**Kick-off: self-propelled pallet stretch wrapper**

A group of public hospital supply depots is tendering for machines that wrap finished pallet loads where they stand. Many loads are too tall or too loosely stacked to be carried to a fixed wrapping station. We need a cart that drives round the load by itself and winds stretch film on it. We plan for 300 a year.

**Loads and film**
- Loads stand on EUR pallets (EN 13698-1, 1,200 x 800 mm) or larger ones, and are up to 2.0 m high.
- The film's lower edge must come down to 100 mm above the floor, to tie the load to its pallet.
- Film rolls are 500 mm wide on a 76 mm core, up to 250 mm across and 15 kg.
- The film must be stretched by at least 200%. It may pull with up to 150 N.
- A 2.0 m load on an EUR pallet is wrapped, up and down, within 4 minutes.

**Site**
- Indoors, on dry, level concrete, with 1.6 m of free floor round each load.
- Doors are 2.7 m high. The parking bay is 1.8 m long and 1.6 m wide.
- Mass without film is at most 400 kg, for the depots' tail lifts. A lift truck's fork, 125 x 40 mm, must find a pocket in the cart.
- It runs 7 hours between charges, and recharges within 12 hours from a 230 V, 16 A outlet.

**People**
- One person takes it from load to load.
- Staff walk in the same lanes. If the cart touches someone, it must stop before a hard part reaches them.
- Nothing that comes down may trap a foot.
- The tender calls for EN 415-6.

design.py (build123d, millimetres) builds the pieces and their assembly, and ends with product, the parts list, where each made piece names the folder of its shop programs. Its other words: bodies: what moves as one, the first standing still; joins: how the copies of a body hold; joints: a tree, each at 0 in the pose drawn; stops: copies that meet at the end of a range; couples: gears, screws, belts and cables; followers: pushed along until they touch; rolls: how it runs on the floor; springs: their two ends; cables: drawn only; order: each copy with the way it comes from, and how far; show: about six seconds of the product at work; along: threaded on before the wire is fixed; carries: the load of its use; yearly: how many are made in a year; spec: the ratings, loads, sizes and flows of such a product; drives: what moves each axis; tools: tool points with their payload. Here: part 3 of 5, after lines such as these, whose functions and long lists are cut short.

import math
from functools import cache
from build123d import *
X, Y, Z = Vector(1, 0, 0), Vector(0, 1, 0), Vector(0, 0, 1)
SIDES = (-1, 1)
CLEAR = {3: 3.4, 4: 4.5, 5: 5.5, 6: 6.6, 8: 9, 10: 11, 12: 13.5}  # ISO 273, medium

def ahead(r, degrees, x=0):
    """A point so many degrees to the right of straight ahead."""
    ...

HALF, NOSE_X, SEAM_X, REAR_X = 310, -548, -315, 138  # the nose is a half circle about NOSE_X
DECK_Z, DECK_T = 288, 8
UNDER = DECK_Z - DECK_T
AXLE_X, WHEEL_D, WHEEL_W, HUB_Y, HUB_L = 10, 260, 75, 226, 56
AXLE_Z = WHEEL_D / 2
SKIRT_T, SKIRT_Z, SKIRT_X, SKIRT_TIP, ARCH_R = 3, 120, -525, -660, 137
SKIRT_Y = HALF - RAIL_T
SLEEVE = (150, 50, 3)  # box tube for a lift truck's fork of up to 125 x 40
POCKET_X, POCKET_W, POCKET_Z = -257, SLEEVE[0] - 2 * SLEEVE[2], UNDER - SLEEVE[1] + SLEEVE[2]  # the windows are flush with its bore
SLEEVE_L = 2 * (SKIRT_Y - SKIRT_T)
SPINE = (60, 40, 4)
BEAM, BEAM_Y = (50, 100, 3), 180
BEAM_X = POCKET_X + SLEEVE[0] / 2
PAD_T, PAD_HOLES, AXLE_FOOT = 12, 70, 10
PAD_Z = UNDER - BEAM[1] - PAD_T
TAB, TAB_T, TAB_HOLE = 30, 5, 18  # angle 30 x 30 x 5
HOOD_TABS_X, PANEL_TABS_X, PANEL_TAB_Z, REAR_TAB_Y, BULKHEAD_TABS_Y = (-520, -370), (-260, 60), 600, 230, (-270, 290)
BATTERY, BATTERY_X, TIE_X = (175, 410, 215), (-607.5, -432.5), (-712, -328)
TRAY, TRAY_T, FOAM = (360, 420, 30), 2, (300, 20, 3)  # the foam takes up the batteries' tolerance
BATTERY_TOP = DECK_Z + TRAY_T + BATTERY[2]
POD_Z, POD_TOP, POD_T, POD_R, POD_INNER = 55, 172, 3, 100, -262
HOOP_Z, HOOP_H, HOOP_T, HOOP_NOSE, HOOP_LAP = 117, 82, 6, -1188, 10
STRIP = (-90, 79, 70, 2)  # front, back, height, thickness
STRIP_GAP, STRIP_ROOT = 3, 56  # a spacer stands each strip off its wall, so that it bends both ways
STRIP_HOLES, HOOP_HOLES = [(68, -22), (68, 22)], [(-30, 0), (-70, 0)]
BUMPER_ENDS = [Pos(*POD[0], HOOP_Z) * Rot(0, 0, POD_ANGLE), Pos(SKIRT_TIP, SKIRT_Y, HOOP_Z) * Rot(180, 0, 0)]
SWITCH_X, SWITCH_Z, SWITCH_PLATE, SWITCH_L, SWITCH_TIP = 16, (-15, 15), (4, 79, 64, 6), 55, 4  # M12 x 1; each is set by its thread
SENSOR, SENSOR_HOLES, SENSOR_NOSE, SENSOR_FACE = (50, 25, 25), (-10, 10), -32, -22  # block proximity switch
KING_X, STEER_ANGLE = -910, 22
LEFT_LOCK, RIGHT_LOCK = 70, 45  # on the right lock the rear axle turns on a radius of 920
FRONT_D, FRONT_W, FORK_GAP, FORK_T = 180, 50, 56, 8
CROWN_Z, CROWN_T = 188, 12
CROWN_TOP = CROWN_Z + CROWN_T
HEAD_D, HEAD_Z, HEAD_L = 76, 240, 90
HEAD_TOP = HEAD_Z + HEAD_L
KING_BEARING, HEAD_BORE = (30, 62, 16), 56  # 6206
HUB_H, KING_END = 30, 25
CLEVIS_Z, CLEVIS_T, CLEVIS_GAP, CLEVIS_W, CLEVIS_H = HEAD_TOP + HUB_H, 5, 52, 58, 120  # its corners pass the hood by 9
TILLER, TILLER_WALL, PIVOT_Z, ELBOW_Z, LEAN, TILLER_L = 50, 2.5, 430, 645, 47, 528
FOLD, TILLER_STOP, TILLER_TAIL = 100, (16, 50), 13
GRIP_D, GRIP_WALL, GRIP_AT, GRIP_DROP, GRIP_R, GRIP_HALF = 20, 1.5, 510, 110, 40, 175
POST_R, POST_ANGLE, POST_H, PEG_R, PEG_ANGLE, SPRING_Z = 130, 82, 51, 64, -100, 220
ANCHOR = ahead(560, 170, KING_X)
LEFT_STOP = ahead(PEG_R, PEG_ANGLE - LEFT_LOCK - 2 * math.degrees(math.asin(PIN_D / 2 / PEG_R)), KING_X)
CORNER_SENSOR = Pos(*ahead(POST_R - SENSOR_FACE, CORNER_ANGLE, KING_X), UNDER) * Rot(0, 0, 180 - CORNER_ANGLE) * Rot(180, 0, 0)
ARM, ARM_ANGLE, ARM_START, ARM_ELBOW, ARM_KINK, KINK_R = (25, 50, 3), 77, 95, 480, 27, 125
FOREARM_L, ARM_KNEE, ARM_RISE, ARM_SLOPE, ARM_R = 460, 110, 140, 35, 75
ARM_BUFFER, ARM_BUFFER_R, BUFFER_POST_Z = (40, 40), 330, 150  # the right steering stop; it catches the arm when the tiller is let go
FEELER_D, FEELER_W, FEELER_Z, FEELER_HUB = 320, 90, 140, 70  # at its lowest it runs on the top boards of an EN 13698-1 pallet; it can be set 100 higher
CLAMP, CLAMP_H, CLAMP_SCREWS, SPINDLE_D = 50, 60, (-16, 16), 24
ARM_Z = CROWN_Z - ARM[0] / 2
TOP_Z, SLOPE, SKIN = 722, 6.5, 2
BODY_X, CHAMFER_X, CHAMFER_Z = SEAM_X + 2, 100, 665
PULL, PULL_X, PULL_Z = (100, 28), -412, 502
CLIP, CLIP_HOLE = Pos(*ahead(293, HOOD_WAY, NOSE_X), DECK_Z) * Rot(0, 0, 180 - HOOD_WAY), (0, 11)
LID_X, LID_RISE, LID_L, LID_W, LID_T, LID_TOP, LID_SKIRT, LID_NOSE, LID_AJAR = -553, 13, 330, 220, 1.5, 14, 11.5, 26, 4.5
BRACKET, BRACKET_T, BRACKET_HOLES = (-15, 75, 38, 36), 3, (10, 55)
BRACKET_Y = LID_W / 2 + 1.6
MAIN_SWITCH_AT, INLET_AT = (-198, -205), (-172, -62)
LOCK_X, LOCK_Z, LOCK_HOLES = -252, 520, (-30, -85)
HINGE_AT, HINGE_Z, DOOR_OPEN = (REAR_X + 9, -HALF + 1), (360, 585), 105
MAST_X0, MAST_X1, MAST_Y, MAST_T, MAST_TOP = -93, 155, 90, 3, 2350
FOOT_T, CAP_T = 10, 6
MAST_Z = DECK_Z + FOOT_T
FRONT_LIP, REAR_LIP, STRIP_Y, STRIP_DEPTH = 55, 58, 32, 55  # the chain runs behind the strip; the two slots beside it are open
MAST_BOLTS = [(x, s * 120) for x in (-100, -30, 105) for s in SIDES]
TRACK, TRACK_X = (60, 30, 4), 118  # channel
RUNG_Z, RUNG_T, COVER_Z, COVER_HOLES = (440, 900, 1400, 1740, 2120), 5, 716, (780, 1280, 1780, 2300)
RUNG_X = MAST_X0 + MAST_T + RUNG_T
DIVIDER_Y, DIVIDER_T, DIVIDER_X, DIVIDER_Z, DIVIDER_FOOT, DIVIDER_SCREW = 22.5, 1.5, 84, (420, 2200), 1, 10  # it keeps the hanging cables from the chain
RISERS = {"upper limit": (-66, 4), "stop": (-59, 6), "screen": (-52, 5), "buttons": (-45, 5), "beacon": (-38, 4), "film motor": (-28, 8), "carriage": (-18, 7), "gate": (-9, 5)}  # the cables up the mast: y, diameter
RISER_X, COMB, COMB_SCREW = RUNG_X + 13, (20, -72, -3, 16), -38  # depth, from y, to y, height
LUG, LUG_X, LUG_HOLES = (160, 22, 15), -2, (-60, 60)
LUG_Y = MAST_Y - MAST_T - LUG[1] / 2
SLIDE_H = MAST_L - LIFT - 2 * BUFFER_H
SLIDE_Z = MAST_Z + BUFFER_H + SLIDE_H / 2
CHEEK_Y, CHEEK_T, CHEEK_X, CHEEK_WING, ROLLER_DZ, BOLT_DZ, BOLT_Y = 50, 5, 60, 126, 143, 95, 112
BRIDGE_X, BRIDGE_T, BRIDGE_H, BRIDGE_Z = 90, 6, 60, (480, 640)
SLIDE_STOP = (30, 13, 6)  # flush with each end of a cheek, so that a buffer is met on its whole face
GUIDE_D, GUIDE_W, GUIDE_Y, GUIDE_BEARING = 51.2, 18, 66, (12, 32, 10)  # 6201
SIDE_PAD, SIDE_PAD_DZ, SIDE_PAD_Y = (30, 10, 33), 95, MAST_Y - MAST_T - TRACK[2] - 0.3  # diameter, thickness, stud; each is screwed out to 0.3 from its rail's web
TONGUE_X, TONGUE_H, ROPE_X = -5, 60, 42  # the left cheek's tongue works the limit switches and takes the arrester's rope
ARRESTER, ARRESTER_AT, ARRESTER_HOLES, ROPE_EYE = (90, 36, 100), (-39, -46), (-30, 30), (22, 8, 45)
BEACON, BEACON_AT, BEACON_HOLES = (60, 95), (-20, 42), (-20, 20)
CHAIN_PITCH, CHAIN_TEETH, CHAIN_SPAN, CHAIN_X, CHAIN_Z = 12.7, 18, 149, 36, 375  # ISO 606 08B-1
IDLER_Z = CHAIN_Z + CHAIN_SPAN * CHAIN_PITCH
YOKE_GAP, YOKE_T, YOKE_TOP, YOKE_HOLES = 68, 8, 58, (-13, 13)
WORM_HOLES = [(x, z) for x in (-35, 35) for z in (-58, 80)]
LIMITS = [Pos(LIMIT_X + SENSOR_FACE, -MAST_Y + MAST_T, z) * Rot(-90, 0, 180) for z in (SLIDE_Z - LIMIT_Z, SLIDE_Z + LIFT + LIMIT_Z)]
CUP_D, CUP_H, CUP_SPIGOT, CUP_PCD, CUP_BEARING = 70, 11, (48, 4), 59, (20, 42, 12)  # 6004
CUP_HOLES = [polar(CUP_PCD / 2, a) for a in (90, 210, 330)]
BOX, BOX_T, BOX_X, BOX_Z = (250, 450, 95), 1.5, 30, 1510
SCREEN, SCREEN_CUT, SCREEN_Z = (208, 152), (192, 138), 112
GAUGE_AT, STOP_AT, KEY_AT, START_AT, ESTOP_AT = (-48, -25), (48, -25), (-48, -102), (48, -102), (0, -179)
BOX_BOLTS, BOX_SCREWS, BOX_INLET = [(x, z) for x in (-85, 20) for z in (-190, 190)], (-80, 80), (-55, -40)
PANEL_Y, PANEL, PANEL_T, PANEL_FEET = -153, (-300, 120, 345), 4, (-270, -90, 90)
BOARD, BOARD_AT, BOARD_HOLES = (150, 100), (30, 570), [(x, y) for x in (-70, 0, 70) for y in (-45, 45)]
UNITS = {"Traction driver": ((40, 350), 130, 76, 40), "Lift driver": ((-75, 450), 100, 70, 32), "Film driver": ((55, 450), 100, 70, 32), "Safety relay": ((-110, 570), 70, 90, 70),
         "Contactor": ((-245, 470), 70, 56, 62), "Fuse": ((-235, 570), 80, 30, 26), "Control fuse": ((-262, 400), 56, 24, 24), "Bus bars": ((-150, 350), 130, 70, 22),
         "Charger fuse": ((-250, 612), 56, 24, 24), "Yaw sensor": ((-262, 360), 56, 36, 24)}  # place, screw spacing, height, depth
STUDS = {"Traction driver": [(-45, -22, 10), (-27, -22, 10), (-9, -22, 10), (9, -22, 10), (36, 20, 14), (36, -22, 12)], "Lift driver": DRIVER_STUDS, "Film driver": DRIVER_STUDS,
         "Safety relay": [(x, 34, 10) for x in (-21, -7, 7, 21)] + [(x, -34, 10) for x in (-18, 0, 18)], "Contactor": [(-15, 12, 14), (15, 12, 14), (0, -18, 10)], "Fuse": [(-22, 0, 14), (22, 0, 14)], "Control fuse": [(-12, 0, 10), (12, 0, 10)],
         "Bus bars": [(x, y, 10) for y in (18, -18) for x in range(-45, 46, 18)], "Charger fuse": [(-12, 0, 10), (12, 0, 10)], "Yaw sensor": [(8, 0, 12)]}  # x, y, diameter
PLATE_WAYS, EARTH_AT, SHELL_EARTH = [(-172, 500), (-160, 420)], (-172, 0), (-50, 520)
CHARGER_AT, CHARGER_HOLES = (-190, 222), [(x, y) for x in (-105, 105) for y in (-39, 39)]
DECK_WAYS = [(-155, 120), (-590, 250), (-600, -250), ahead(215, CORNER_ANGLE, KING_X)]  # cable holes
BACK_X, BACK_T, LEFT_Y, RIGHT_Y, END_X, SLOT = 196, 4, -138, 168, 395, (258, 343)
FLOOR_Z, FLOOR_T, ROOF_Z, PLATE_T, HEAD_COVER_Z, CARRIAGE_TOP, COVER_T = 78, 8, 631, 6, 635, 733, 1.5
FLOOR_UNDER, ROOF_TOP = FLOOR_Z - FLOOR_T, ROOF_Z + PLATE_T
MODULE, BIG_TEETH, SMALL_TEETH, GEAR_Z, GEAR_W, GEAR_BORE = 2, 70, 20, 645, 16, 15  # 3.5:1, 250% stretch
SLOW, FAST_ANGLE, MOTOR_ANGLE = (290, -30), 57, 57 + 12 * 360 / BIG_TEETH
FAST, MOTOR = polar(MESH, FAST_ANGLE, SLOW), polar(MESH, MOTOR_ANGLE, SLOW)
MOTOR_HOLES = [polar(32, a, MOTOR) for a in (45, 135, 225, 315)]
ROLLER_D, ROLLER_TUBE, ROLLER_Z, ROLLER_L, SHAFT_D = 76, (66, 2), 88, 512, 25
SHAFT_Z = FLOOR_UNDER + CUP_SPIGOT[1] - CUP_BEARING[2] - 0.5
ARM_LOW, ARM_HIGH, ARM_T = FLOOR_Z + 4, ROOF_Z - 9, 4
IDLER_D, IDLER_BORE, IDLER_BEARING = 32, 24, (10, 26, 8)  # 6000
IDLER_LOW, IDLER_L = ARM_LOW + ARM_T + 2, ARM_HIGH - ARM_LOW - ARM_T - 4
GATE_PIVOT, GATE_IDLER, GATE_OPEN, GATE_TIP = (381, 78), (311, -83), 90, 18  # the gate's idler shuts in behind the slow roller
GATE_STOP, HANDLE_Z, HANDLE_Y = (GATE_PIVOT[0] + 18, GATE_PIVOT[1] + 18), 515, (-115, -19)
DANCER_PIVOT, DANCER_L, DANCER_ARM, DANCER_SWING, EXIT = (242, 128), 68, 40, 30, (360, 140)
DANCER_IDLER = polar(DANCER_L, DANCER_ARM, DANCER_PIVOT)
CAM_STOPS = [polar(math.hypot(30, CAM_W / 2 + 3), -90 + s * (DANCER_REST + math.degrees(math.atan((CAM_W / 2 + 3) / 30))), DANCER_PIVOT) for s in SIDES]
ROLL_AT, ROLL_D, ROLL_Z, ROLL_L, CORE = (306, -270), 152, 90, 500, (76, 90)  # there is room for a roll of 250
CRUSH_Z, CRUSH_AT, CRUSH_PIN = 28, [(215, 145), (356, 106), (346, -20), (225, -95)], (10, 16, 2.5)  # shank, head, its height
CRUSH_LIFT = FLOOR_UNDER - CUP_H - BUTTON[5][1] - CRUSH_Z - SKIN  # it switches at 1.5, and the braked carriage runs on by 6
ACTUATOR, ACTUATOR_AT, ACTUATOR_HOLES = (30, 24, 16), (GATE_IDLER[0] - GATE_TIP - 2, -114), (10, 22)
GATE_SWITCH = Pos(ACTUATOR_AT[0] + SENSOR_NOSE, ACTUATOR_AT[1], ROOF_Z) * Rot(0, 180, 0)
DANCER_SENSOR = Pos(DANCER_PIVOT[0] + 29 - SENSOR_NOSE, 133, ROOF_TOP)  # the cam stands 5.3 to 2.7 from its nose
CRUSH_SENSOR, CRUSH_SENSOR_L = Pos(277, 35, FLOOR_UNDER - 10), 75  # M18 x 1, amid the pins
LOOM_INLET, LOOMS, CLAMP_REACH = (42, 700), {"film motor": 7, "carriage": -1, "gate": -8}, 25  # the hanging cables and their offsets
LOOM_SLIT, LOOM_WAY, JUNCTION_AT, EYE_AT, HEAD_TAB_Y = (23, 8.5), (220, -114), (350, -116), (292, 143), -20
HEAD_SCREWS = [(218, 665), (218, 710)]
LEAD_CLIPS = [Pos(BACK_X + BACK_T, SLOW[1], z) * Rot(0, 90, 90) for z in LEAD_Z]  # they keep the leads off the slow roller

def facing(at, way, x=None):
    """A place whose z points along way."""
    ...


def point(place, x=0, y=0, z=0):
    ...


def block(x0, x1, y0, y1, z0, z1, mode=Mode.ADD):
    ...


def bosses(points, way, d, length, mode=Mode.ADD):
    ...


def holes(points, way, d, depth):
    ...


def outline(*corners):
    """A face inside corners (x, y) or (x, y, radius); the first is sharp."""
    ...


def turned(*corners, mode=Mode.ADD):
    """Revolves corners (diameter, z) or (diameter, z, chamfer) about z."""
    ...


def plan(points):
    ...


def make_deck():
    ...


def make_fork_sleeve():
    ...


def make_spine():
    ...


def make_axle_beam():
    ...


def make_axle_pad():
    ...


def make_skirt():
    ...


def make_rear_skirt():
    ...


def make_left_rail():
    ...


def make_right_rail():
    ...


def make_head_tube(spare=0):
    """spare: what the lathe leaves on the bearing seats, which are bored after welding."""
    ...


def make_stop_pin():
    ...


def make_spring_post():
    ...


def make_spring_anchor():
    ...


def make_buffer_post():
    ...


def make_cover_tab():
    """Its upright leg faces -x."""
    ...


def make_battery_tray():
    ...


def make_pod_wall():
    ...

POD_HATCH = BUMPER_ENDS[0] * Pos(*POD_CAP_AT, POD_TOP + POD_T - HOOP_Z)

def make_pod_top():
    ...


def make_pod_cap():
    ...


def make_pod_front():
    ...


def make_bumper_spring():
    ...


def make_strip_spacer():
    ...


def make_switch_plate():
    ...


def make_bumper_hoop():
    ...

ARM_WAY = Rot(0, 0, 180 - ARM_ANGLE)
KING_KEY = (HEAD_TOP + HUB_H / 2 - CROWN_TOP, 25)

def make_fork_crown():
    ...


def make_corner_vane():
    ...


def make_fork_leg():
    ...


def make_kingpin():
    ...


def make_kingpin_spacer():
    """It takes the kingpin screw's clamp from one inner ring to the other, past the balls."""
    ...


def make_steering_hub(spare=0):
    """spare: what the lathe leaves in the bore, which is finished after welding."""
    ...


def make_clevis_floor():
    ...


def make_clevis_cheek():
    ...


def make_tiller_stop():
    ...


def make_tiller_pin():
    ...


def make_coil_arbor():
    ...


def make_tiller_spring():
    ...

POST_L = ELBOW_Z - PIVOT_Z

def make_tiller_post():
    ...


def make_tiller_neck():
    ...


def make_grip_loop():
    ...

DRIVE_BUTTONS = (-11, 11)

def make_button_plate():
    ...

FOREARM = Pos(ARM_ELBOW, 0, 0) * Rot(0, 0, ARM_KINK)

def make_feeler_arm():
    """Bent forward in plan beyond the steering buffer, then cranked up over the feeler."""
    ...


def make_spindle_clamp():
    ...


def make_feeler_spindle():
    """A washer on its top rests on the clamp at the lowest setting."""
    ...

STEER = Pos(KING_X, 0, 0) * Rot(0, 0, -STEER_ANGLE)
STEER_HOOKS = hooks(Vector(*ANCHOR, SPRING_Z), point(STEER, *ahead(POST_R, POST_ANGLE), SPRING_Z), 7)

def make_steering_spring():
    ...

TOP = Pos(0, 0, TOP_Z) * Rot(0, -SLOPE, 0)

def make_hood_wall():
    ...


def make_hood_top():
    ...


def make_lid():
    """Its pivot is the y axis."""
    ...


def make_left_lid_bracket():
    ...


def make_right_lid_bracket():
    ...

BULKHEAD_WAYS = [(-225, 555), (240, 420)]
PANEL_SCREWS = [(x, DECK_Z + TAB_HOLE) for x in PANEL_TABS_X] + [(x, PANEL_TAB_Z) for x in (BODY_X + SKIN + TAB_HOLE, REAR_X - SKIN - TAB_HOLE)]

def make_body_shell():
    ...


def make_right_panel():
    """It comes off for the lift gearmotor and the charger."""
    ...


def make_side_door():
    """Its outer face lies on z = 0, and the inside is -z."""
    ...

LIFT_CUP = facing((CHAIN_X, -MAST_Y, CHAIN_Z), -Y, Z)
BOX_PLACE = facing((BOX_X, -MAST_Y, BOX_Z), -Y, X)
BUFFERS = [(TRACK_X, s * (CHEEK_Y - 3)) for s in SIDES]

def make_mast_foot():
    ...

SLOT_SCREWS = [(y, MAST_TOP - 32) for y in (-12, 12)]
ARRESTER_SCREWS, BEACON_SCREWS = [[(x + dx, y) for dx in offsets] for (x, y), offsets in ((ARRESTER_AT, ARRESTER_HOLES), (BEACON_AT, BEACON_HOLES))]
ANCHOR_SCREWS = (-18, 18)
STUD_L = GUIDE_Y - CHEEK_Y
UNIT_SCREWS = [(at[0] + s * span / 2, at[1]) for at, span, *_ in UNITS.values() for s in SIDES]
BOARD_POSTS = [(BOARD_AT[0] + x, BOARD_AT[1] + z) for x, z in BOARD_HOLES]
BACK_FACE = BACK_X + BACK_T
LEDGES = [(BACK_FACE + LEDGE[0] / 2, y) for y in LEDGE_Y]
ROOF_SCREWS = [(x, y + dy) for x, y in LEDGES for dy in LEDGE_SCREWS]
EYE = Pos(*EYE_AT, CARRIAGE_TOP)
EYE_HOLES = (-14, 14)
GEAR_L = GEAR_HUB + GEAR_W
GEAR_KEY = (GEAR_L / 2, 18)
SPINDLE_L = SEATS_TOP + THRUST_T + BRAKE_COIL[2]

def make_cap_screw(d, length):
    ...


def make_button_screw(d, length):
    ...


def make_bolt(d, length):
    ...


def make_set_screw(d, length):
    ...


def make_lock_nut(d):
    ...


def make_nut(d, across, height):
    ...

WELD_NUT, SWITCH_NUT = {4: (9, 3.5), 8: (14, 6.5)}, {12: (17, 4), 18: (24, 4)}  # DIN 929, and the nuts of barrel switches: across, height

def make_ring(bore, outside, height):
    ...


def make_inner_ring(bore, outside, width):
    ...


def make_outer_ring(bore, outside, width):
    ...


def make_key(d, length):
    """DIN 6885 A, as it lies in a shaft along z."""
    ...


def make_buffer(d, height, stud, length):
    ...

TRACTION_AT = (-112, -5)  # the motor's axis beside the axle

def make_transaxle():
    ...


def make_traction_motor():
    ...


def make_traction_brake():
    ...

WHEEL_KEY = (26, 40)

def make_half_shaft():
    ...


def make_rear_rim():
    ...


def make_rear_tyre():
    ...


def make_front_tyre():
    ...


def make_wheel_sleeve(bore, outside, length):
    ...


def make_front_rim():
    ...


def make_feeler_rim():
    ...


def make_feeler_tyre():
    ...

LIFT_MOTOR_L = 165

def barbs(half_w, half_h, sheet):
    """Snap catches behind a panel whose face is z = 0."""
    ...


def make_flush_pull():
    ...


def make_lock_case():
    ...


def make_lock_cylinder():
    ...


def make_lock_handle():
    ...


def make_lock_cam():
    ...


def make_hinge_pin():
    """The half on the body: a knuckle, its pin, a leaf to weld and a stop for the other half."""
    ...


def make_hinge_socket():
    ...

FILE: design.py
@cache
def make_battery_pad():
    with BuildPart() as pad:
        Box(*FOAM)
    return pad.part


@cache
def make_unit(name):
    """A case on a foot with two screw holes, and its terminals."""
    _, span, h, depth = UNITS[name]
    with BuildPart() as case:
        block(-span / 2 - 6, span / 2 + 6, -h / 2, h / 2, 0, 3)
        block(7 - span / 2, span / 2 - 7, -h / 2, h / 2, 3, depth)
        holes([(s * span / 2, 0, 0) for s in SIDES], Z, CLEAR[4], 3)
        for x, y, d in STUDS[name]:
            bosses([(x, y, depth)], Z, d, 8)
    return case.part


@cache
def make_earth_lug():
    with BuildPart() as lug:
        turned((6.4, 0), (12, 0), (12, 1), (6.4, 1))
        block(5, 12, -3, 3, 0, 1)
        bosses([(10, 0, 2.8)], X, 5.4, 10)
    return lug.part


@cache
def make_charger():
    with BuildPart() as charger:
        block(-113, 113, -50, 50, 0, 3)
        block(-95, 95, -50, 50, 3, 66)
        with Locations((0, 0, 66)), GridLocations(1, 12, 1, 8):
            Box(190, 6, 16, mode=Mode.SUBTRACT)  # fins
        holes([(*p, 0) for p in CHARGER_HOLES], Z, CLEAR[6], 3)
        bosses([(95, y, 35) for y in (-25, 0, 25)], X, 14, 10)  # 24 V, drive inhibit, mains
    return charger.part


@cache
def make_sensor(hole=4, depth=12):
    length, w, h = SENSOR
    with BuildPart() as sensor:
        block(SENSOR_NOSE, SENSOR_NOSE + length, -w / 2, w / 2, 0, h)
        bosses([(SENSOR_NOSE + length, 0, h / 2)], X, 8, 5)
        holes([(x, 0, 0) for x in SENSOR_HOLES], Z, hole, depth)
    return sensor.part


@cache
def make_bumper_switch():
    """Its plunger's tip lies on z = 0."""
    with BuildPart() as switch:
        turned((0, 0), (6, 0, 1), (6, SWITCH_TIP), (12, SWITCH_TIP, 0.5), (12, SWITCH_L - 6), (11, SWITCH_L - 6), (11, SWITCH_L), (0, SWITCH_L))
    return switch.part


PLUNGER_COLLAR = 6


@cache
def make_crush_switch():
    room = 2 * PLUNGER_COLLAR + CRUSH_LIFT + 1
    with BuildPart() as switch:
        turned((8.1, 0), (18, 0, 0.5), (18, CRUSH_SENSOR_L - 6), (16, CRUSH_SENSOR_L - 6), (16, CRUSH_SENSOR_L), (0, CRUSH_SENSOR_L), (0, room), (12.1, room), (12.1, PLUNGER_COLLAR), (8.1, PLUNGER_COLLAR))
    return switch.part


@cache
def make_crush_plunger():
    tip = CRUSH_Z + SKIN - CRUSH_SENSOR.position.Z
    with BuildPart() as plunger:
        turned((0, tip), (8, tip, 1.5), (8, PLUNGER_COLLAR), (12, PLUNGER_COLLAR), (12, 2 * PLUNGER_COLLAR), (0, 2 * PLUNGER_COLLAR))
    return plunger.part


@cache
def make_gate_actuator():
    """It hangs under z = 0, and its armature faces -x."""
    length, w, h = ACTUATOR
    with BuildPart() as actuator:
        block(0, length, -w / 2, w / 2, -h, 0)
        holes([(x, 0, 0) for x in ACTUATOR_HOLES], -Z, 4, 12)
    return actuator.part


@cache
def make_beacon():
    d, h = BEACON
    with BuildPart() as beacon:
        revolve(Plane.XZ * outline((0, 0), (d / 2, 0), (d / 2, h / 3), (d / 2 - 2, h / 3), (d / 2 - 4, h, 14), (0, h)), Axis.Z)
        holes([(x, 0, 0) for x in BEACON_HOLES], Z, 4, 10)
    return beacon.part


@cache
def make_cable_comb():
    """It grips the cables that rise in the mast."""
    depth, y0, y1, h = COMB
    with BuildPart() as comb:
        block(RUNG_X, RUNG_X + depth, y0, y1, -h / 2, h / 2)
        for y, d in RISERS.values():
            holes([(RISER_X, y, -h / 2)], Z, d + 0.2, h)
        holes([(RUNG_X, COMB_SCREW, 0)], X, 4, 8)
    return comb.part


@cache
def make_cable_clip(d):
    with BuildPart() as clip:
        block(-5, 5, -d, d, 0, 2 * d + 1)
        block(-5, 5, d, CLIP_HOLE[1] + 5, 0, 3)
        holes([(-5, 0, d + 1)], X, d + 0.2, 10)
        holes([(*CLIP_HOLE, 0)], Z, CLEAR[4], 3)
    return clip.part


@cache
def make_photo_eye():
    with BuildPart() as eye:
        with BuildSketch():
            RectangleRounded(46, 30, 8)
        extrude(amount=34)
        fillet(eye.edges().group_by(Axis.Z)[-1], 6)
        bosses([(0, 15, 18)], Y, 18, 5)  # lens, toward the load
        holes([(x, 0, 0) for x in EYE_HOLES], Z, 4, 10)
    return eye.part


@cache
def make_loom_clamp():
    """It grips the cables of the hanging loop, which run along z; its foot faces -x."""
    with BuildPart() as clamp:
        block(-CLAMP_REACH, 13, -7.5, 7.5, -10, 10)
        for name, aside in LOOMS.items():
            holes([(-aside, 0, -10)], Z, RISERS[name][1] + 0.2, 20)
        holes([(-CLAMP_REACH, 0, 0)], X, 4, 10)
    return clamp.part


@cache
def make_junction():
    with BuildPart() as junction:
        block(-34, 34, -11, 11, 0, 3)
        block(-22, 22, -11, 11, 3, 30)
        holes([(s * 28, 0, 0) for s in SIDES], Z, CLEAR[4], 3)
    return junction.part


@cache
def make_screen():
    w, h = SCREEN_CUT[0] / 2 - 0.1, SCREEN_CUT[1] / 2 - 0.1
    with BuildPart() as screen:
        with BuildSketch():
            RectangleRounded(*SCREEN, 5)
        extrude(amount=6)
        chamfer(screen.edges().group_by(Axis.Z)[-1], 2)
        block(-82, 82, -47, 49, 4, 6, Mode.SUBTRACT)
        block(-w, w, -h, h, -34, 0)
        barbs(w, 20, BOX_T)
        block(-50, -20, -60, -46, -42, -34)  # socket for supply and RS-485
    return screen.part


@cache
def make_screen_glass():
    with BuildPart() as glass:
        block(-82, 82, -47, 49, 4, 5)
    return glass.part


@cache
def make_battery_gauge():
    with BuildPart() as gauge:
        block(-30, 30, -15, 15, 0, 3)
        block(-22, 22, -8, 8, 2, 3, Mode.SUBTRACT)
        block(-25.9, 25.9, -11.9, 11.9, -30, 0)
        barbs(25.9, 5, BOX_T)
    return gauge.part


def operator(d, collar, depth):
    """The threaded barrel and contact block of a panel switch, whose collar lies on z = 0."""
    turned((0, -depth), (d - 2, -depth), (d - 2, -14), (d, -14), (d, 0), (collar, 0), (collar, d / 4, 1), (0, d / 4))


@cache
def make_push_button():
    with BuildPart() as button:
        operator(22, 29, 50)
        turned((0, 5), (23, 5), (23, 11, 1.5), (0, 11))
    return button.part


@cache
def make_key_switch():
    with BuildPart() as switch:
        operator(22, 29, 50)
        turned((0, 5), (20, 5), (20, 12, 1), (0, 12))
        block(-1, 1, -5, 5, 6, 12, Mode.SUBTRACT)
    return switch.part


@cache
def make_emergency_stop():
    with BuildPart() as button:
        operator(22, 29, 50)
        revolve(Plane.XZ * outline((0, 5), (10, 5), (10, 17), (20, 17), (20, 29, 7), (0, 31)), Axis.Z)
    return button.part


@cache
def make_drive_button():
    with BuildPart() as button:
        operator(12, 17, 24)
        turned((0, 2), (12, 2), (12, 6, 1), (0, 6))
    return button.part


@cache
def make_main_switch():
    with BuildPart() as switch:
        with BuildSketch():
            RectangleRounded(66, 66, 6)
        extrude(amount=6)
        turned((0, -52), (21, -52), (21, -14), (22, -14), (22, 0), (0, 0))
    return switch.part


@cache
def make_main_switch_knob():
    with BuildPart() as knob:
        turned((0, 6), (40, 6), (38, 12), (0, 12))
        with BuildSketch(Plane.XY.offset(12)):
            SlotOverall(46, 11)
        extrude(amount=12)
    return knob.part


@cache
def make_charging_inlet():
    with BuildPart() as inlet:
        with BuildSketch():
            RectangleRounded(88, 62, 14)
        extrude(amount=24)
        fillet(inlet.edges().group_by(Axis.Z)[-1], 9)
        bosses([(0, 0, 24)], Z, 42, 5)  # spring lid
        bosses([(0, 0, 0)], -Z, 38, 26)
        holes([(s * 32, 0, 0) for s in SIDES], Z, 4, 10)
    return inlet.part


# ---- Where the copies stand

def within(place, points, way):
    return [place * facing(p, way) for p in points]


def upright(y):
    """For a flat piece drawn in x and z, whose thickness runs from y toward -y."""
    return facing((0, y, 0), -Y, X)


HERE = Location()
AXLE = Pos(AXLE_X, 0, AXLE_Z)
HUBS = [AXLE * facing((0, s * HUB_Y, 0), Y * s, X) for s in SIDES]
TRACTION = AXLE * facing((TRACTION_AT[0], -30, TRACTION_AT[1]), Y, X)
FRONT = STEER * facing((0, 0, FRONT_D / 2), Y, X)
KINGPIN = STEER * Pos(0, 0, CROWN_TOP)
FEELER, FEELER_CLAMP = [STEER * ARM_WAY * FOREARM * Pos(FOREARM_L, 0, z) for z in (FEELER_Z, ARM_Z + ARM_RISE)]
FULL_LOCK = Pos(KING_X, 0, 0) * Rot(0, 0, -RIGHT_LOCK) * ARM_WAY * Pos(ARM_BUFFER_R, -ARM[1] / 2 - ARM_BUFFER[1], 0)
PIVOT = STEER * Pos(0, 0, PIVOT_Z)
NECK = PIVOT * Pos(0, 0, POST_L) * Rot(0, LEAN, 0)
NECK_END = NECK * Pos(0, 0, TILLER_L)
LID_PIVOT = TOP * Pos(LID_X, 0, LID_RISE)
LOCK = upright(-HALF) * Pos(LOCK_X, LOCK_Z)
MAIN_SWITCH, INLET = TOP * Pos(*MAIN_SWITCH_AT), TOP * Pos(*INLET_AT)
LIFT_SHAFT, IDLER = [facing((CHAIN_X, 0, z), Y, X) for z in (CHAIN_Z, IDLER_Z)]
REDUCER = Pos(CHAIN_X, MAST_Y, CHAIN_Z)
LIFT_MOTOR = REDUCER * facing((-66, 47, 40), -X, Z)
LIFT_BRAKE = LIFT_MOTOR * Pos(0, 0, LIFT_MOTOR_L)
ARRESTER_PLACE = Pos(*ARRESTER_AT, MAST_TOP - CAP_T)
ROPE_END = facing((ROPE_X, -CHEEK_Y, SLIDE_Z), Y, Z)
GUIDES = [facing((TRACK_X, s * GUIDE_Y, SLIDE_Z + k * ROLLER_DZ), Y * s) for s in SIDES for k in SIDES]
FACE = BOX_PLACE * Pos(0, 0, BOX[2])
PLATE = upright(PANEL_Y)
UNIT = {name: PLATE * Pos(*at) for name, (at, *_) in UNITS.items()}
BOARD_PLACE = PLATE * Pos(*BOARD_AT, 10)
CHARGER = Pos(*CHARGER_AT, DECK_Z)
GEARS = [Pos(*SLOW, GEAR_Z) * Rot(0, 0, FAST_ANGLE)] + [Pos(*c, GEAR_Z) * Rot(0, 0, a + 180 + 180 / SMALL_TEETH) for c, a in ((FAST, FAST_ANGLE), (MOTOR, MOTOR_ANGLE))]
CUPS = [facing((*c, FLOOR_UNDER), -Z, -X) for c in (SLOW, FAST)] + [Pos(*c, ROOF_TOP) for c in (SLOW, FAST)] + [LIFT_CUP]
CUP_BEARINGS = [Pos(*c, z) for z in (SHAFT_Z, GEAR_Z - CUP_BEARING[2]) for c in (SLOW, FAST)] + [LIFT_CUP * Pos(0, 0, 0.5 - CUP_SPIGOT[1])]
IDLERS = [GATE_IDLER, DANCER_IDLER, EXIT]
IDLER_BEARINGS = [Pos(*c, z) for c in IDLERS for z in (IDLER_LOW, IDLER_LOW + IDLER_L - IDLER_BEARING[2])]
ROLL = Pos(*ROLL_AT, FLOOR_Z)
BUMPER_SWITCHES = [end * facing((SWITCH_X, -STRIP_GAP, z), Y, X) for end in BUMPER_ENDS for z in SWITCH_Z]
GATE_ACTUATOR = Pos(*ACTUATOR_AT, ARM_HIGH)
SPINDLE_TOP = FEELER_CLAMP * Pos(0, 0, CLAMP_H / 2)
SHELL_LUG = facing((BODY_X + SKIN, *SHELL_EARTH), X, Z)
OPERATORS = [FACE * Pos(*p) for p in (STOP_AT, KEY_AT, START_AT, ESTOP_AT)]


def sensor_screws(place, wall):
    return within(place, [(x, 0, -wall) for x in SENSOR_HOLES], -Z)


def hooked(ends):
    return facing(ends[0], ends[1] - ends[0], Z.cross(ends[1] - ends[0]))


AT = {
    "Axle beam": [Pos(BEAM_X, s * BEAM_Y, UNDER - BEAM[1] / 2) for s in SIDES],
    "Axle pad": [Pos(AXLE_X, s * BEAM_Y, PAD_Z) for s in SIDES],
    "Skirt": [upright(SKIRT_T - SKIRT_Y), upright(SKIRT_Y)],
    "Stop pin": [facing((*LEFT_STOP, UNDER - SPINE[1]), -Z), KINGPIN * Pos(*ahead(PEG_R, PEG_ANGLE))],
    "Cover tab": [Pos(x, s * (HALF - SKIN), DECK_Z) * Rot(0, 0, -90 * s) for s in SIDES for x in HOOD_TABS_X] + [Pos(x, HALF - SKIN, DECK_Z) * Rot(0, 0, -90) for x in PANEL_TABS_X]
    + [Pos(REAR_X - SKIN, s * REAR_TAB_Y, DECK_Z) * Rot(0, 0, 180) for s in SIDES]
    + [facing((BODY_X + SKIN, 21.4 - TAB_T - HALF, LOCK_Z), X, Y), Pos(END_X - COVER_T, HEAD_TAB_Y, ROOF_TOP) * Rot(0, 0, 180)]
    + [Pos(BODY_X + SKIN, y, DECK_Z) for y in BULKHEAD_TABS_Y] + [facing((x, HALF - SKIN, PANEL_TAB_Z), inward, -Y) for x, inward in ((BODY_X + SKIN, X), (REAR_X - SKIN, -X))],
    "Half shaft": HUBS, "Rear rim": HUBS, "Rear tyre": HUBS,
    "Wheel key": [hub * Pos(0, 0, WHEEL_KEY[0]) for hub in HUBS],
    "Wheel washer": [hub * Pos(0, 0, HUB_L) for hub in HUBS],
    "Wheel nut": [hub * Pos(0, 0, HUB_L + 3) for hub in HUBS],
    "Axle screw": [facing((AXLE_X + k * PAD_HOLES / 2, s * BEAM_Y, PAD_Z - AXLE_FOOT), -Z) for s in SIDES for k in SIDES],
    "Strip spacer": [end * upright(0) for end in BUMPER_ENDS],
    "Bumper spring": [end * upright(-STRIP_GAP) for end in BUMPER_ENDS],
    "Switch plate": [end * upright(POD_T + SWITCH_PLATE[3]) for end in BUMPER_ENDS],
    "Bumper switch": BUMPER_SWITCHES,
    "Bumper switch nut": [end * facing((SWITCH_X, POD_T + SWITCH_PLATE[3], z), Y, Z) for end in BUMPER_ENDS for z in SWITCH_Z],
    "Strip screw": [p for end in BUMPER_ENDS for p in within(end, [(x, -STRIP_GAP - STRIP[3], z) for x, z in STRIP_HOLES], -Y)],
    "Bumper screw": [p for end in BUMPER_ENDS for p in within(end, [(x, -STRIP_GAP - STRIP[3] - HOOP_T, z) for x, z in HOOP_HOLES], -Y)],
    "Bumper nut": [p for end in BUMPER_ENDS for p in within(end, [(x, POD_T + SWITCH_PLATE[3], z) for x, z in STRIP_HOLES], Y) + within(end, [(x, -STRIP_GAP, z) for x, z in HOOP_HOLES], Y)],
    "Proximity switch": [CORNER_SENSOR, *LIMITS],
    "Sensor screw": [p for place in LIMITS for p in sensor_screws(place, MAST_T)],
    "Long sensor screw": sensor_screws(CORNER_SENSOR, DECK_T) + sensor_screws(GATE_SWITCH, PLATE_T),
    "Dancer sensor screw": [DANCER_SENSOR * Pos(x, 0, SENSOR[2]) for x in SENSOR_HOLES],
    "Crush switch nut": [facing((*plan([point(CRUSH_SENSOR)])[0], z), out) for z, out in ((FLOOR_Z, Z), (FLOOR_UNDER, -Z))],
    "Tiller stop": [PIVOT * facing((TILLER / 2, 0, 0), X, Y * s) for s in SIDES] + [PIVOT * Rot(0, -FOLD, 0) * facing((-TILLER / 2, 0, 0), -X, -Y)],
    "Neck nut": [NECK_END * facing((s * (TILLER / 2 - TILLER_WALL), 0, -14), X * -s) for s in SIDES],
    "Service cover nut": [facing((MAST_X0 + MAST_T, s * (FRONT_LIP + 13), z), X) for s in SIDES for z in COVER_HOLES],
    "Mast wall nut": within(BOX_PLACE, [(*p, -MAST_T) for p in BOX_BOLTS], -Z) + within(REDUCER, [(x, -MAST_T, z) for x, z in WORM_HOLES], -Y),
    "Box nut": [BOX_PLACE * facing((x, s * (BOX[1] / 2 - BOX_T - 2.5), 16), Y * -s) for s in SIDES for x in BOX_SCREWS],
    "Carriage nut": [facing((BACK_FACE, s * BOLT_Y, SLIDE_Z + k * BOLT_DZ), X) for s in SIDES for k in SIDES],
    "Lift cup screw": [LIFT_CUP * Pos(*p, CUP_H) for p in CUP_HOLES],
    "Lift cup nut": within(LIFT_CUP, [(*p, -MAST_T) for p in CUP_HOLES], -Z),
    "Earth lug": [Pos(*EARTH_AT, DECK_Z), SHELL_LUG],
    "Kingpin inner ring": [Pos(KING_X, 0, z) for z in (HEAD_Z, HEAD_TOP - KING_BEARING[2])],
    "Fork leg": [STEER * Pos(0, 0, FRONT_D / 2) * upright(y) for y in (-FORK_GAP / 2, FORK_GAP / 2 + FORK_T)],

    "Clevis cheek": [STEER * Pos(0, 0, CLEVIS_Z) * upright(y) for y in (-CLEVIS_GAP / 2, CLEVIS_GAP / 2 + CLEVIS_T)],
    "Clamp screw": within(FEELER_CLAMP, [(SPINDLE_D / 2 + 16, 0, z) for z in CLAMP_SCREWS], X),
    "Pin washer": within(PIVOT, [(0, -CLEVIS_GAP / 2 - CLEVIS_T - 0.2, 0)], -Y) + within(PIVOT, [(0, CLEVIS_GAP / 2 + CLEVIS_T + 0.2, 0)], Y),
    "Grip loop": [NECK * facing((0, s * TILLER / 2, GRIP_AT), X * s, Y * s) for s in SIDES],
    "Drive button": [NECK_END * Pos(0, y, 3) for y in DRIVE_BUTTONS],
    "Drive button nut": within(NECK_END, [(0, y, 1.5) for y in DRIVE_BUTTONS], -Z),
    "Button plate screw": [NECK_END * facing((s * (TILLER / 2 + 1.5), 0, -14), X * s) for s in SIDES],
    "Flush pull": [facing((PULL_X, s * HALF, PULL_Z), Y * s, X) for s in SIDES],
    "Cover screw": [facing((x, s * HALF, DECK_Z + TAB_HOLE), Y * s) for s in SIDES for x in HOOD_TABS_X] + [facing((x, HALF, z), Y) for x, z in PANEL_SCREWS]
    + [facing((REAR_X, s * REAR_TAB_Y, DECK_Z + TAB_HOLE), X) for s in SIDES] + [facing((BODY_X, y, DECK_Z + TAB_HOLE), -X) for y in BULKHEAD_TABS_Y] + [facing((END_X, HEAD_TAB_Y, ROOF_TOP + TAB_HOLE), X)],
    "Bracket screw": [TOP * Pos(LID_X + x, s * (BRACKET_Y + 24), BRACKET_T) for s in SIDES for x in BRACKET_HOLES],
    "Bracket nut": within(TOP, [(LID_X + x, s * (BRACKET_Y + 24), -SKIN) for s in SIDES for x in BRACKET_HOLES], -Z),
    "Lid screw": [LID_PIVOT * facing((0, s * (BRACKET_Y + BRACKET_T), 0), Y * s) for s in SIDES],
    "Friction washer": [LID_PIVOT * facing((0, s * LID_W / 2, 0), Y * s) for s in SIDES],
    "Lid nut": [LID_PIVOT * facing((0, s * (LID_W / 2 - LID_T), 0), Y * -s) for s in SIDES],
    "Hinge pin": [Pos(*HINGE_AT, z) for z in HINGE_Z],
    "Lock screw": within(LOCK, [(0, y, -SKIN) for y in LOCK_HOLES], -Z),
    "Inlet screw": within(INLET, [(s * 32, 0, -SKIN) for s in SIDES], -Z),
    "Guide rail": [Pos(TRACK_X, s * (MAST_Y - MAST_T), MAST_Z) * Rot(0, 0, 90 + 90 * s) for s in SIDES],
    "Mast rung": [facing((MAST_X0 + MAST_T, 0, z), X, Y) for z in RUNG_Z],
    "Cable comb": [Pos(0, 0, z) for z in RUNG_Z[1:4]],
    "Divider nut": [facing((RUNG_X + DIVIDER_T, DIVIDER_SCREW, z), X) for z in RUNG_Z],
    "Rung screw": [facing((RUNG_X - RUNG_T, y, z), -X) for y, heights in ((COMB_SCREW, RUNG_Z[1:4]), (DIVIDER_SCREW, RUNG_Z)) for z in heights],
    "Arrester screw": [Pos(*p, MAST_TOP) for p in ARRESTER_SCREWS],
    "Beacon screw": [facing((*p, MAST_TOP - CAP_T), -Z) for p in BEACON_SCREWS],
    "Side pad": [facing((TRACK_X, s * SIDE_PAD_Y, SLIDE_Z + k * SIDE_PAD_DZ), Y * s) for s in SIDES for k in SIDES],
    "Side pad nut": [facing((TRACK_X, s * CHEEK_Y, SLIDE_Z + k * SIDE_PAD_DZ), Y * -s) for s in SIDES for k in SIDES],
    "Cap lug": [Pos(LUG_X, s * LUG_Y, MAST_TOP - CAP_T) for s in SIDES],
    "Mast bolt": [Pos(*p, MAST_Z) for p in MAST_BOLTS],
    "Mast nut": [facing((*p, UNDER), -Z) for p in MAST_BOLTS],
    "Cap screw": [Pos(LUG_X + x, s * LUG_Y, MAST_TOP) for x in LUG_HOLES for s in SIDES],
    "Tension screw": [Pos(CHAIN_X, y, MAST_TOP) for y in YOKE_HOLES],
    "Tension nut": [facing((CHAIN_X, y, MAST_TOP - CAP_T), -Z) for y in YOKE_HOLES],
    "Panel screw": [facing((MAST_X0 - SKIN, s * (FRONT_LIP + 13), z), -X) for z in COVER_HOLES for s in SIDES] + [facing((MAST_X1, y, z), X) for y, z in SLOT_SCREWS]
    + [facing((x, RIGHT_Y + COVER_T, z), Y) for x, z in HEAD_SCREWS],
    "Rubber buffer": [Pos(*p, MAST_Z) for p in BUFFERS] + [facing((*p, MAST_TOP - CAP_T), -Z) for p in BUFFERS],
    "Slide cheek": [Pos(0, 0, SLIDE_Z) * Rot(turn, 0, 0) for turn in (180, 0)],
    "Slide bridge": [facing((BRIDGE_X, 0, z), X, Y) for z in BRIDGE_Z],
    "Slide stop": [facing((TRACK_X, s * (CHEEK_Y - SLIDE_STOP[1] / 2), SLIDE_Z + k * SLIDE_H / 2), Z * -k, X) for k in SIDES for s in SIDES],
    "Anchor screw": [facing((BRIDGE_X + BRIDGE_T, 0, BRIDGE_Z[0] + z), X) for z in ANCHOR_SCREWS],
    "Guide roller": GUIDES, "Guide stud": GUIDES, "Guide inner ring": GUIDES,
    "Guide washer": [g * facing((0, 0, -STUD_L), -Z) for g in GUIDES],
    "Guide nut": [g * facing((0, 0, -STUD_L - 2), -Z) for g in GUIDES],
    "Reducer screw": within(REDUCER, [(x, 8, z) for x, z in WORM_HOLES], Y),
    "Bearing cup": CUPS, "Cup inner ring": CUP_BEARINGS,
    "Cup screw": [cup * Pos(*p, CUP_H) for cup in CUPS[:4] for p in CUP_HOLES],
    "Box bolt": [BOX_PLACE * Pos(*p, 2.5) for p in BOX_BOLTS],
    "Box screw": [BOX_PLACE * facing((x, s * BOX[1] / 2, 16), Y * s) for s in SIDES for x in BOX_SCREWS],
    "Button nut": [p * facing((0, 0, -BOX_T), -Z) for p in OPERATORS] + [MAIN_SWITCH * facing((0, 0, -SKIN), -Z)],
    "Plate screw": [Pos(x, PANEL_Y - 18, DECK_Z + PANEL_T) for x in PANEL_FEET] + [CHARGER * Pos(*p, 3) for p in CHARGER_HOLES],
    "Motor driver": [UNIT["Lift driver"], UNIT["Film driver"]],
    "Unit screw": [PLATE * Pos(*p, 3) for p in UNIT_SCREWS] + [Pos(JUNCTION_AT[0] + s * 28, JUNCTION_AT[1], ROOF_TOP + 3) for s in SIDES] + [CLIP * Pos(*CLIP_HOLE, 3)],
    "Board post": [PLATE * Pos(*p) for p in BOARD_POSTS],
    "Board screw": [BOARD_PLACE * Pos(*p, 1.6) for p in BOARD_HOLES],
    "Battery": [Pos(x, 0, DECK_Z + TRAY_T) for x in BATTERY_X],
    "Battery pad": [Pos(sum(BATTERY_X) / 2, 0, DECK_Z + 18) * facing(out * reach, out, Z.cross(out))
                    for out, reach in [(out * s, size / 2 - TRAY_T - FOAM[2] / 2) for out, size in zip((X, Y), TRAY) for s in SIDES]],
    "Tie rod": [Pos(x, 0, UNDER + 245) for x in TIE_X],
    "Tie nut": [Pos(x, 0, BATTERY_TOP + 6) for x in TIE_X],
    "Carriage screw": [facing((BACK_X - CHEEK_T, s * BOLT_Y, SLIDE_Z + k * BOLT_DZ), -X) for s in SIDES for k in SIDES],
    "Ledge": [Pos(*p, ROOF_Z) for p in LEDGES],
    "Roof dowel": [Pos(*p, ROOF_TOP - 20) for p in LEDGES],
    "Roof screw": [Pos(*p, ROOF_TOP) for p in ROOF_SCREWS],
    "Roller shaft": GEARS[:2], "Pinion": GEARS[1:],
    "Roller tube": [Pos(*c, ROLLER_Z) for c in (SLOW, FAST)],
    "Roller disc": [Pos(*c, z) for c in (SLOW, FAST) for z in (ROLLER_Z + 3, ROLLER_Z + ROLLER_L - 7)],
    "Gear key": [g * Pos(0, 0, GEAR_KEY[0]) for g in GEARS],
    "Gear washer": [g * Pos(0, 0, GEAR_L) for g in GEARS],
    "Gear screw": [g * Pos(0, 0, GEAR_L + 2) for g in GEARS],
    "Motor screw": [Pos(*p, ROOF_TOP) for p in MOTOR_HOLES],
    "Idler tube": [Pos(*c, IDLER_LOW) for c in IDLERS],
    "Idler axle": [Pos(*c, IDLER_LOW) for c in IDLERS[:2]],
    "Idler inner ring": IDLER_BEARINGS,
    "Idler screw": [p for c in IDLERS[:2] for p in (facing((*c, ARM_LOW), -Z), Pos(*c, ARM_HIGH + ARM_T))] + [facing((*EXIT, FLOOR_UNDER), -Z), Pos(*EXIT, ROOF_TOP)],
    "Pivot bush": [Pos(*c, FLOOR_Z) for c in (GATE_PIVOT, DANCER_PIVOT)] + [facing((*c, ROOF_Z), -Z) for c in (GATE_PIVOT, DANCER_PIVOT)],
    "Gate end": [Pos(0, 0, z) for z in (ARM_LOW, ARM_HIGH)],
    "Handle screw": [facing((END_X - SKIN, y, HANDLE_Z), -X) for y in HANDLE_Y],
    "Actuator screw": [GATE_ACTUATOR * Pos(x, 0, ARM_T) for x in ACTUATOR_HOLES],
    "Dancer arm": [Pos(*DANCER_PIVOT, z) * Rot(0, 0, DANCER_ARM) for z in (ARM_LOW, ARM_HIGH)],
    "Stop dowel": [Pos(*p, ROOF_Z) for p in CAM_STOPS],
    "Large washer": [FEELER * facing((0, 0, -FEELER_HUB / 2), -Z), SPINDLE_TOP],
    "Spindle screw": [FEELER * facing((0, 0, -FEELER_HUB / 2 - 2.5), -Z), ROLL * Pos(0, 0, SPINDLE_L + 3), ROLL * facing((0, 0, -FLOOR_T), -Z), SPINDLE_TOP * Pos(0, 0, 2.5)],
    "Crush pin": [Pos(*p, CRUSH_Z + SKIN) for p in CRUSH_AT],
    "Crush screw": [facing((*p, CRUSH_Z), -Z) for p in CRUSH_AT],
    "Loom clamp": [Pos(RUNG_X + CLAMP_REACH, LOOM_INLET[0], RUNG_Z[2]), Pos(BRIDGE_X - CLAMP_REACH, LOOM_INLET[0], BRIDGE_Z[0]) * Rot(0, 0, 180)],
    "Deck grommet": [Pos(*p, UNDER) for p in DECK_WAYS],
    "Bulkhead grommet": [facing((BODY_X, *p), X) for p in BULKHEAD_WAYS],
    "Plate grommet": [facing((x, PANEL_Y, z), Y) for x, z in PLATE_WAYS],
    "Eye screw": within(EYE, [(x, 0, -COVER_T) for x in EYE_HOLES], -Z),
    "Lead clip": LEAD_CLIPS,
    "Lead clip screw": [clip * Pos(*CLIP_HOLE, 3) for clip in LEAD_CLIPS],
}
AT["Loom screw"] = [p * facing((-CLAMP_REACH - t, 0, 0), -X) for p, t in zip(AT["Loom clamp"], (RUNG_T, BRIDGE_T))]
AT |= {"Pin screw": [p * Pos(0, 0, 1.6) for p in AT["Pin washer"]], "Hinge socket": AT["Hinge pin"], "Roller skin": AT["Roller tube"]}
AT |= {f"{kind} outer ring": AT[f"{kind} inner ring"] for kind in ("Kingpin", "Guide", "Cup", "Idler")}

if __name__ == "__main__":
    assembly = Compound(children=[
        Pos(0, 0, UNDER) * make_deck(),  # Deck-1
        facing((POCKET_X, SLEEVE_L / 2, UNDER - SLEEVE[1] / 2), -Y, X) * make_fork_sleeve(),  # Fork sleeve-1
        Pos(KING_X, 0, UNDER - SPINE[1] / 2) * make_spine(),  # Spine-1
        *[p * make_axle_beam() for p in AT["Axle beam"]],  # Axle beam
        *[p * make_axle_pad() for p in AT["Axle pad"]],  # Axle pad
        *[p * make_skirt() for p in AT["Skirt"]],  # Skirt
        facing((REAR_X - SKIRT_T, 0, 0), X, Y) * make_rear_skirt(),  # Rear skirt-1
        HERE * make_left_rail(),  # Left rail-1
        HERE * make_right_rail(),  # Right rail-1
        Pos(KING_X, 0, HEAD_Z) * make_head_tube(),  # Head tube-1
        *[p * make_stop_pin() for p in AT["Stop pin"]],  # Stop pin
        facing((*ANCHOR, UNDER), -Z) * make_spring_anchor(),  # Spring anchor-1
        FULL_LOCK * Pos(0, -SPINE[1] / 2, BUFFER_POST_Z) * make_buffer_post(),  # Buffer post-1
        FULL_LOCK * facing((0, 0, ARM_Z), Y) * make_buffer(*ARM_BUFFER, 8, 20),  # Steering buffer-1
        FULL_LOCK * facing((0, -SPINE[2], ARM_Z), -Y) * make_lock_nut(8),  # Buffer nut-1
        *[p * make_cover_tab() for p in AT["Cover tab"]],  # Cover tab
        Pos(sum(BATTERY_X) / 2, 0, DECK_Z) * make_battery_tray(),  # Battery tray-1
        HERE * make_pod_wall(),  # Pod wall-1
        Pos(0, 0, POD_TOP) * make_pod_top(),  # Pod top-1
        POD_HATCH * make_pod_cap(),  # Pod cap-1
        POD_HATCH * Pos(0, 0, POD_T) * make_button_screw(6, 10),  # Pod screw-1
        BUMPER_ENDS[0] * facing((0, POD_T, -HOOP_Z), X, Y) * make_pod_front(),  # Pod front-1
        *[p * make_bumper_spring() for p in AT["Bumper spring"]],  # Bumper spring
        *[p * make_strip_spacer() for p in AT["Strip spacer"]],  # Strip spacer
        HERE * make_bumper_hoop(),  # Bumper hoop-1
        *[p * make_switch_plate() for p in AT["Switch plate"]],  # Switch plate
        *[p * make_bumper_switch() for p in AT["Bumper switch"]],  # Bumper switch
        *[p * make_nut(12, *SWITCH_NUT[12]) for p in AT["Bumper switch nut"]],  # Bumper switch nut
        *[p * make_button_screw(6, 25) for p in AT["Strip screw"]],  # Strip screw
        *[p * make_button_screw(6, 16) for p in AT["Bumper screw"]],  # Bumper screw
        *[p * make_lock_nut(6) for p in AT["Bumper nut"]],  # Bumper nut
        *[p * make_sensor() for p in AT["Proximity switch"]],  # Proximity switch
        *[p * make_button_screw(4, 12) for p in AT["Sensor screw"]],  # Sensor screw
        *[p * make_button_screw(4, 16) for p in AT["Long sensor screw"]],  # Long sensor screw
        AXLE * make_transaxle(),  # Transaxle-1
        TRACTION * make_traction_motor(),  # Traction motor-1
        TRACTION * Pos(0, 0, 170) * make_traction_brake(),  # Traction brake-1
        *[p * make_half_shaft() for p in AT["Half shaft"]],  # Half shaft
        *[p * make_cap_screw(10, 20) for p in AT["Axle screw"]],  # Axle screw
        *[p * make_key(20, WHEEL_KEY[1]) for p in AT["Wheel key"]],  # Wheel key
        *[p * make_rear_rim() for p in AT["Rear rim"]],  # Rear rim
        *[p * make_rear_tyre() for p in AT["Rear tyre"]],  # Rear tyre
        *[p * make_ring(17, 30, 3) for p in AT["Wheel washer"]],  # Wheel washer
        *[p * make_lock_nut(16) for p in AT["Wheel nut"]],  # Wheel nut
        *[p * make_inner_ring(*KING_BEARING) for p in AT["Kingpin inner ring"]],  # Kingpin inner ring
        *[p * make_outer_ring(*KING_BEARING) for p in AT["Kingpin outer ring"]],  # Kingpin outer ring
        STEER * Pos(0, 0, CROWN_Z) * make_fork_crown(),  # Fork crown-1
        *[p * make_fork_leg() for p in AT["Fork leg"]],  # Fork leg
        KINGPIN * make_kingpin(),  # Kingpin-1
        Pos(KING_X, 0, HEAD_Z + KING_BEARING[2]) * make_kingpin_spacer(),  # Kingpin spacer-1
        KINGPIN * Pos(*ahead(POST_R, POST_ANGLE)) * make_spring_post(),  # Spring post-1
        KINGPIN * Pos(0, 0, POST_H) * make_corner_vane(),  # Corner vane-1
        hooked(STEER_HOOKS) * make_steering_spring(),  # Steering spring-1
        FRONT * make_front_tyre(),  # Front tyre-1
        FRONT * make_front_rim(),  # Front rim-1
        FRONT * make_wheel_sleeve(12.2, 22, FORK_GAP),  # Front sleeve-1
        FRONT * facing((0, 0, -FORK_GAP / 2 - FORK_T), -Z) * make_bolt(12, 90),  # Front axle bolt-1
        FRONT * Pos(0, 0, FORK_GAP / 2 + FORK_T) * make_lock_nut(12),  # Front axle nut-1
        STEER * ARM_WAY * Pos(0, 0, ARM_Z) * make_feeler_arm(),  # Feeler arm-1
        FEELER_CLAMP * make_spindle_clamp(),  # Spindle clamp-1
        *[p * make_set_screw(10, 16) for p in AT["Clamp screw"]],  # Clamp screw
        FEELER * Pos(0, 0, -FEELER_HUB / 2) * make_feeler_spindle(),  # Feeler spindle-1
        FEELER * make_feeler_tyre(),  # Feeler tyre-1
        FEELER * make_feeler_rim(),  # Feeler rim-1
        FEELER * make_wheel_sleeve(20, 30, FEELER_HUB),  # Feeler sleeve-1
        *[p * make_ring(10.5, 30, 2.5) for p in AT["Large washer"]],  # Large washer
        *[p * make_bolt(10, 25) for p in AT["Spindle screw"]],  # Spindle screw
        KINGPIN * Pos(0, 0, KING_KEY[0]) * make_key(KING_END, KING_KEY[1]),  # Kingpin key-1
        STEER * Pos(0, 0, HEAD_TOP) * make_steering_hub(),  # Steering hub-1
        STEER * Pos(0, 0, CLEVIS_Z) * make_clevis_floor(),  # Clevis floor-1
        *[p * make_clevis_cheek() for p in AT["Clevis cheek"]],  # Clevis cheek
        STEER * Pos(0, 0, CLEVIS_Z + CLEVIS_T) * make_cap_screw(12, 30),  # Kingpin screw-1
        *[p * make_tiller_stop() for p in AT["Tiller stop"]],  # Tiller stop
        PIVOT * facing((0, 0, 0), Y) * make_tiller_pin(),  # Tiller pin-1
        *[p * make_ring(6.4, 18, 1.6) for p in AT["Pin washer"]],  # Pin washer
        *[p * make_button_screw(6, 12) for p in AT["Pin screw"]],  # Pin screw
        PIVOT * facing((0, 0, 0), Y) * make_coil_arbor(),  # Coil arbor-1
        PIVOT * make_tiller_spring(),  # Tiller spring-1
        PIVOT * make_tiller_post(),  # Tiller post-1
        NECK * make_tiller_neck(),  # Tiller neck-1
        *[p * make_grip_loop() for p in AT["Grip loop"]],  # Grip loop
        NECK_END * make_button_plate(),  # Button plate-1
        *[p * make_nut(4, *WELD_NUT[4]) for p in AT["Neck nut"]],  # Neck nut
        *[p * make_button_screw(4, 8) for p in AT["Button plate screw"]],  # Button plate screw
        *[p * make_drive_button() for p in AT["Drive button"]],  # Drive button
        *[p * make_ring(12, 17, 4) for p in AT["Drive button nut"]],  # Drive button nut
        HERE * make_hood_wall(),  # Hood wall-1
        TOP * make_hood_top(),  # Hood top-1
        *[p * make_flush_pull() for p in AT["Flush pull"]],  # Flush pull
        *[p * make_button_screw(5, 8) for p in AT["Cover screw"]],  # Cover screw
        LID_PIVOT * Rot(0, -LID_AJAR, 0) * make_lid(),  # Lid-1
        TOP * Pos(LID_X, -BRACKET_Y, 0) * make_left_lid_bracket(),  # Left lid bracket-1
        TOP * Pos(LID_X, BRACKET_Y, 0) * make_right_lid_bracket(),  # Right lid bracket-1
        *[p * make_button_screw(5, 12) for p in AT["Bracket screw"]],  # Bracket screw
        *[p * make_lock_nut(5) for p in AT["Bracket nut"]],  # Bracket nut
        *[p * make_button_screw(6, 16) for p in AT["Lid screw"]],  # Lid screw
        *[p * make_ring(6.4, 12, 1.6) for p in AT["Friction washer"]],  # Friction washer
        *[p * make_lock_nut(6) for p in AT["Lid nut"]],  # Lid nut
        HERE * make_body_shell(),  # Body shell-1
        upright(HALF) * make_right_panel(),  # Right panel-1
        upright(-HALF) * make_side_door(),  # Side door-1
        *[p * make_hinge_pin() for p in AT["Hinge pin"]],  # Hinge pin
        *[p * make_hinge_socket() for p in AT["Hinge socket"]],  # Hinge socket
        LOCK * make_lock_case(),  # Lock case-1
        LOCK * make_lock_cylinder(),  # Lock cylinder-1
        LOCK * make_lock_handle(),  # Lock handle-1
        LOCK * make_lock_cam(),  # Lock cam-1
        LOCK * facing((0, 0, -25), -Z) * make_button_screw(5, 10),  # Lock cam screw-1
        *[p * make_button_screw(4, 8) for p in AT["Lock screw"]],  # Lock screw
        MAIN_SWITCH * make_main_switch(),  # Main switch-1
        MAIN_SWITCH * make_main_switch_knob(),  # Main switch knob-1
        INLET * make_charging_inlet(),  # Charging inlet-1
        *[p * make_button_screw(4, 8) for p in AT["Inlet screw"]],  # Inlet screw
        Pos(0, 0, DECK_Z) * make_mast_foot(),  # Mast foot-1
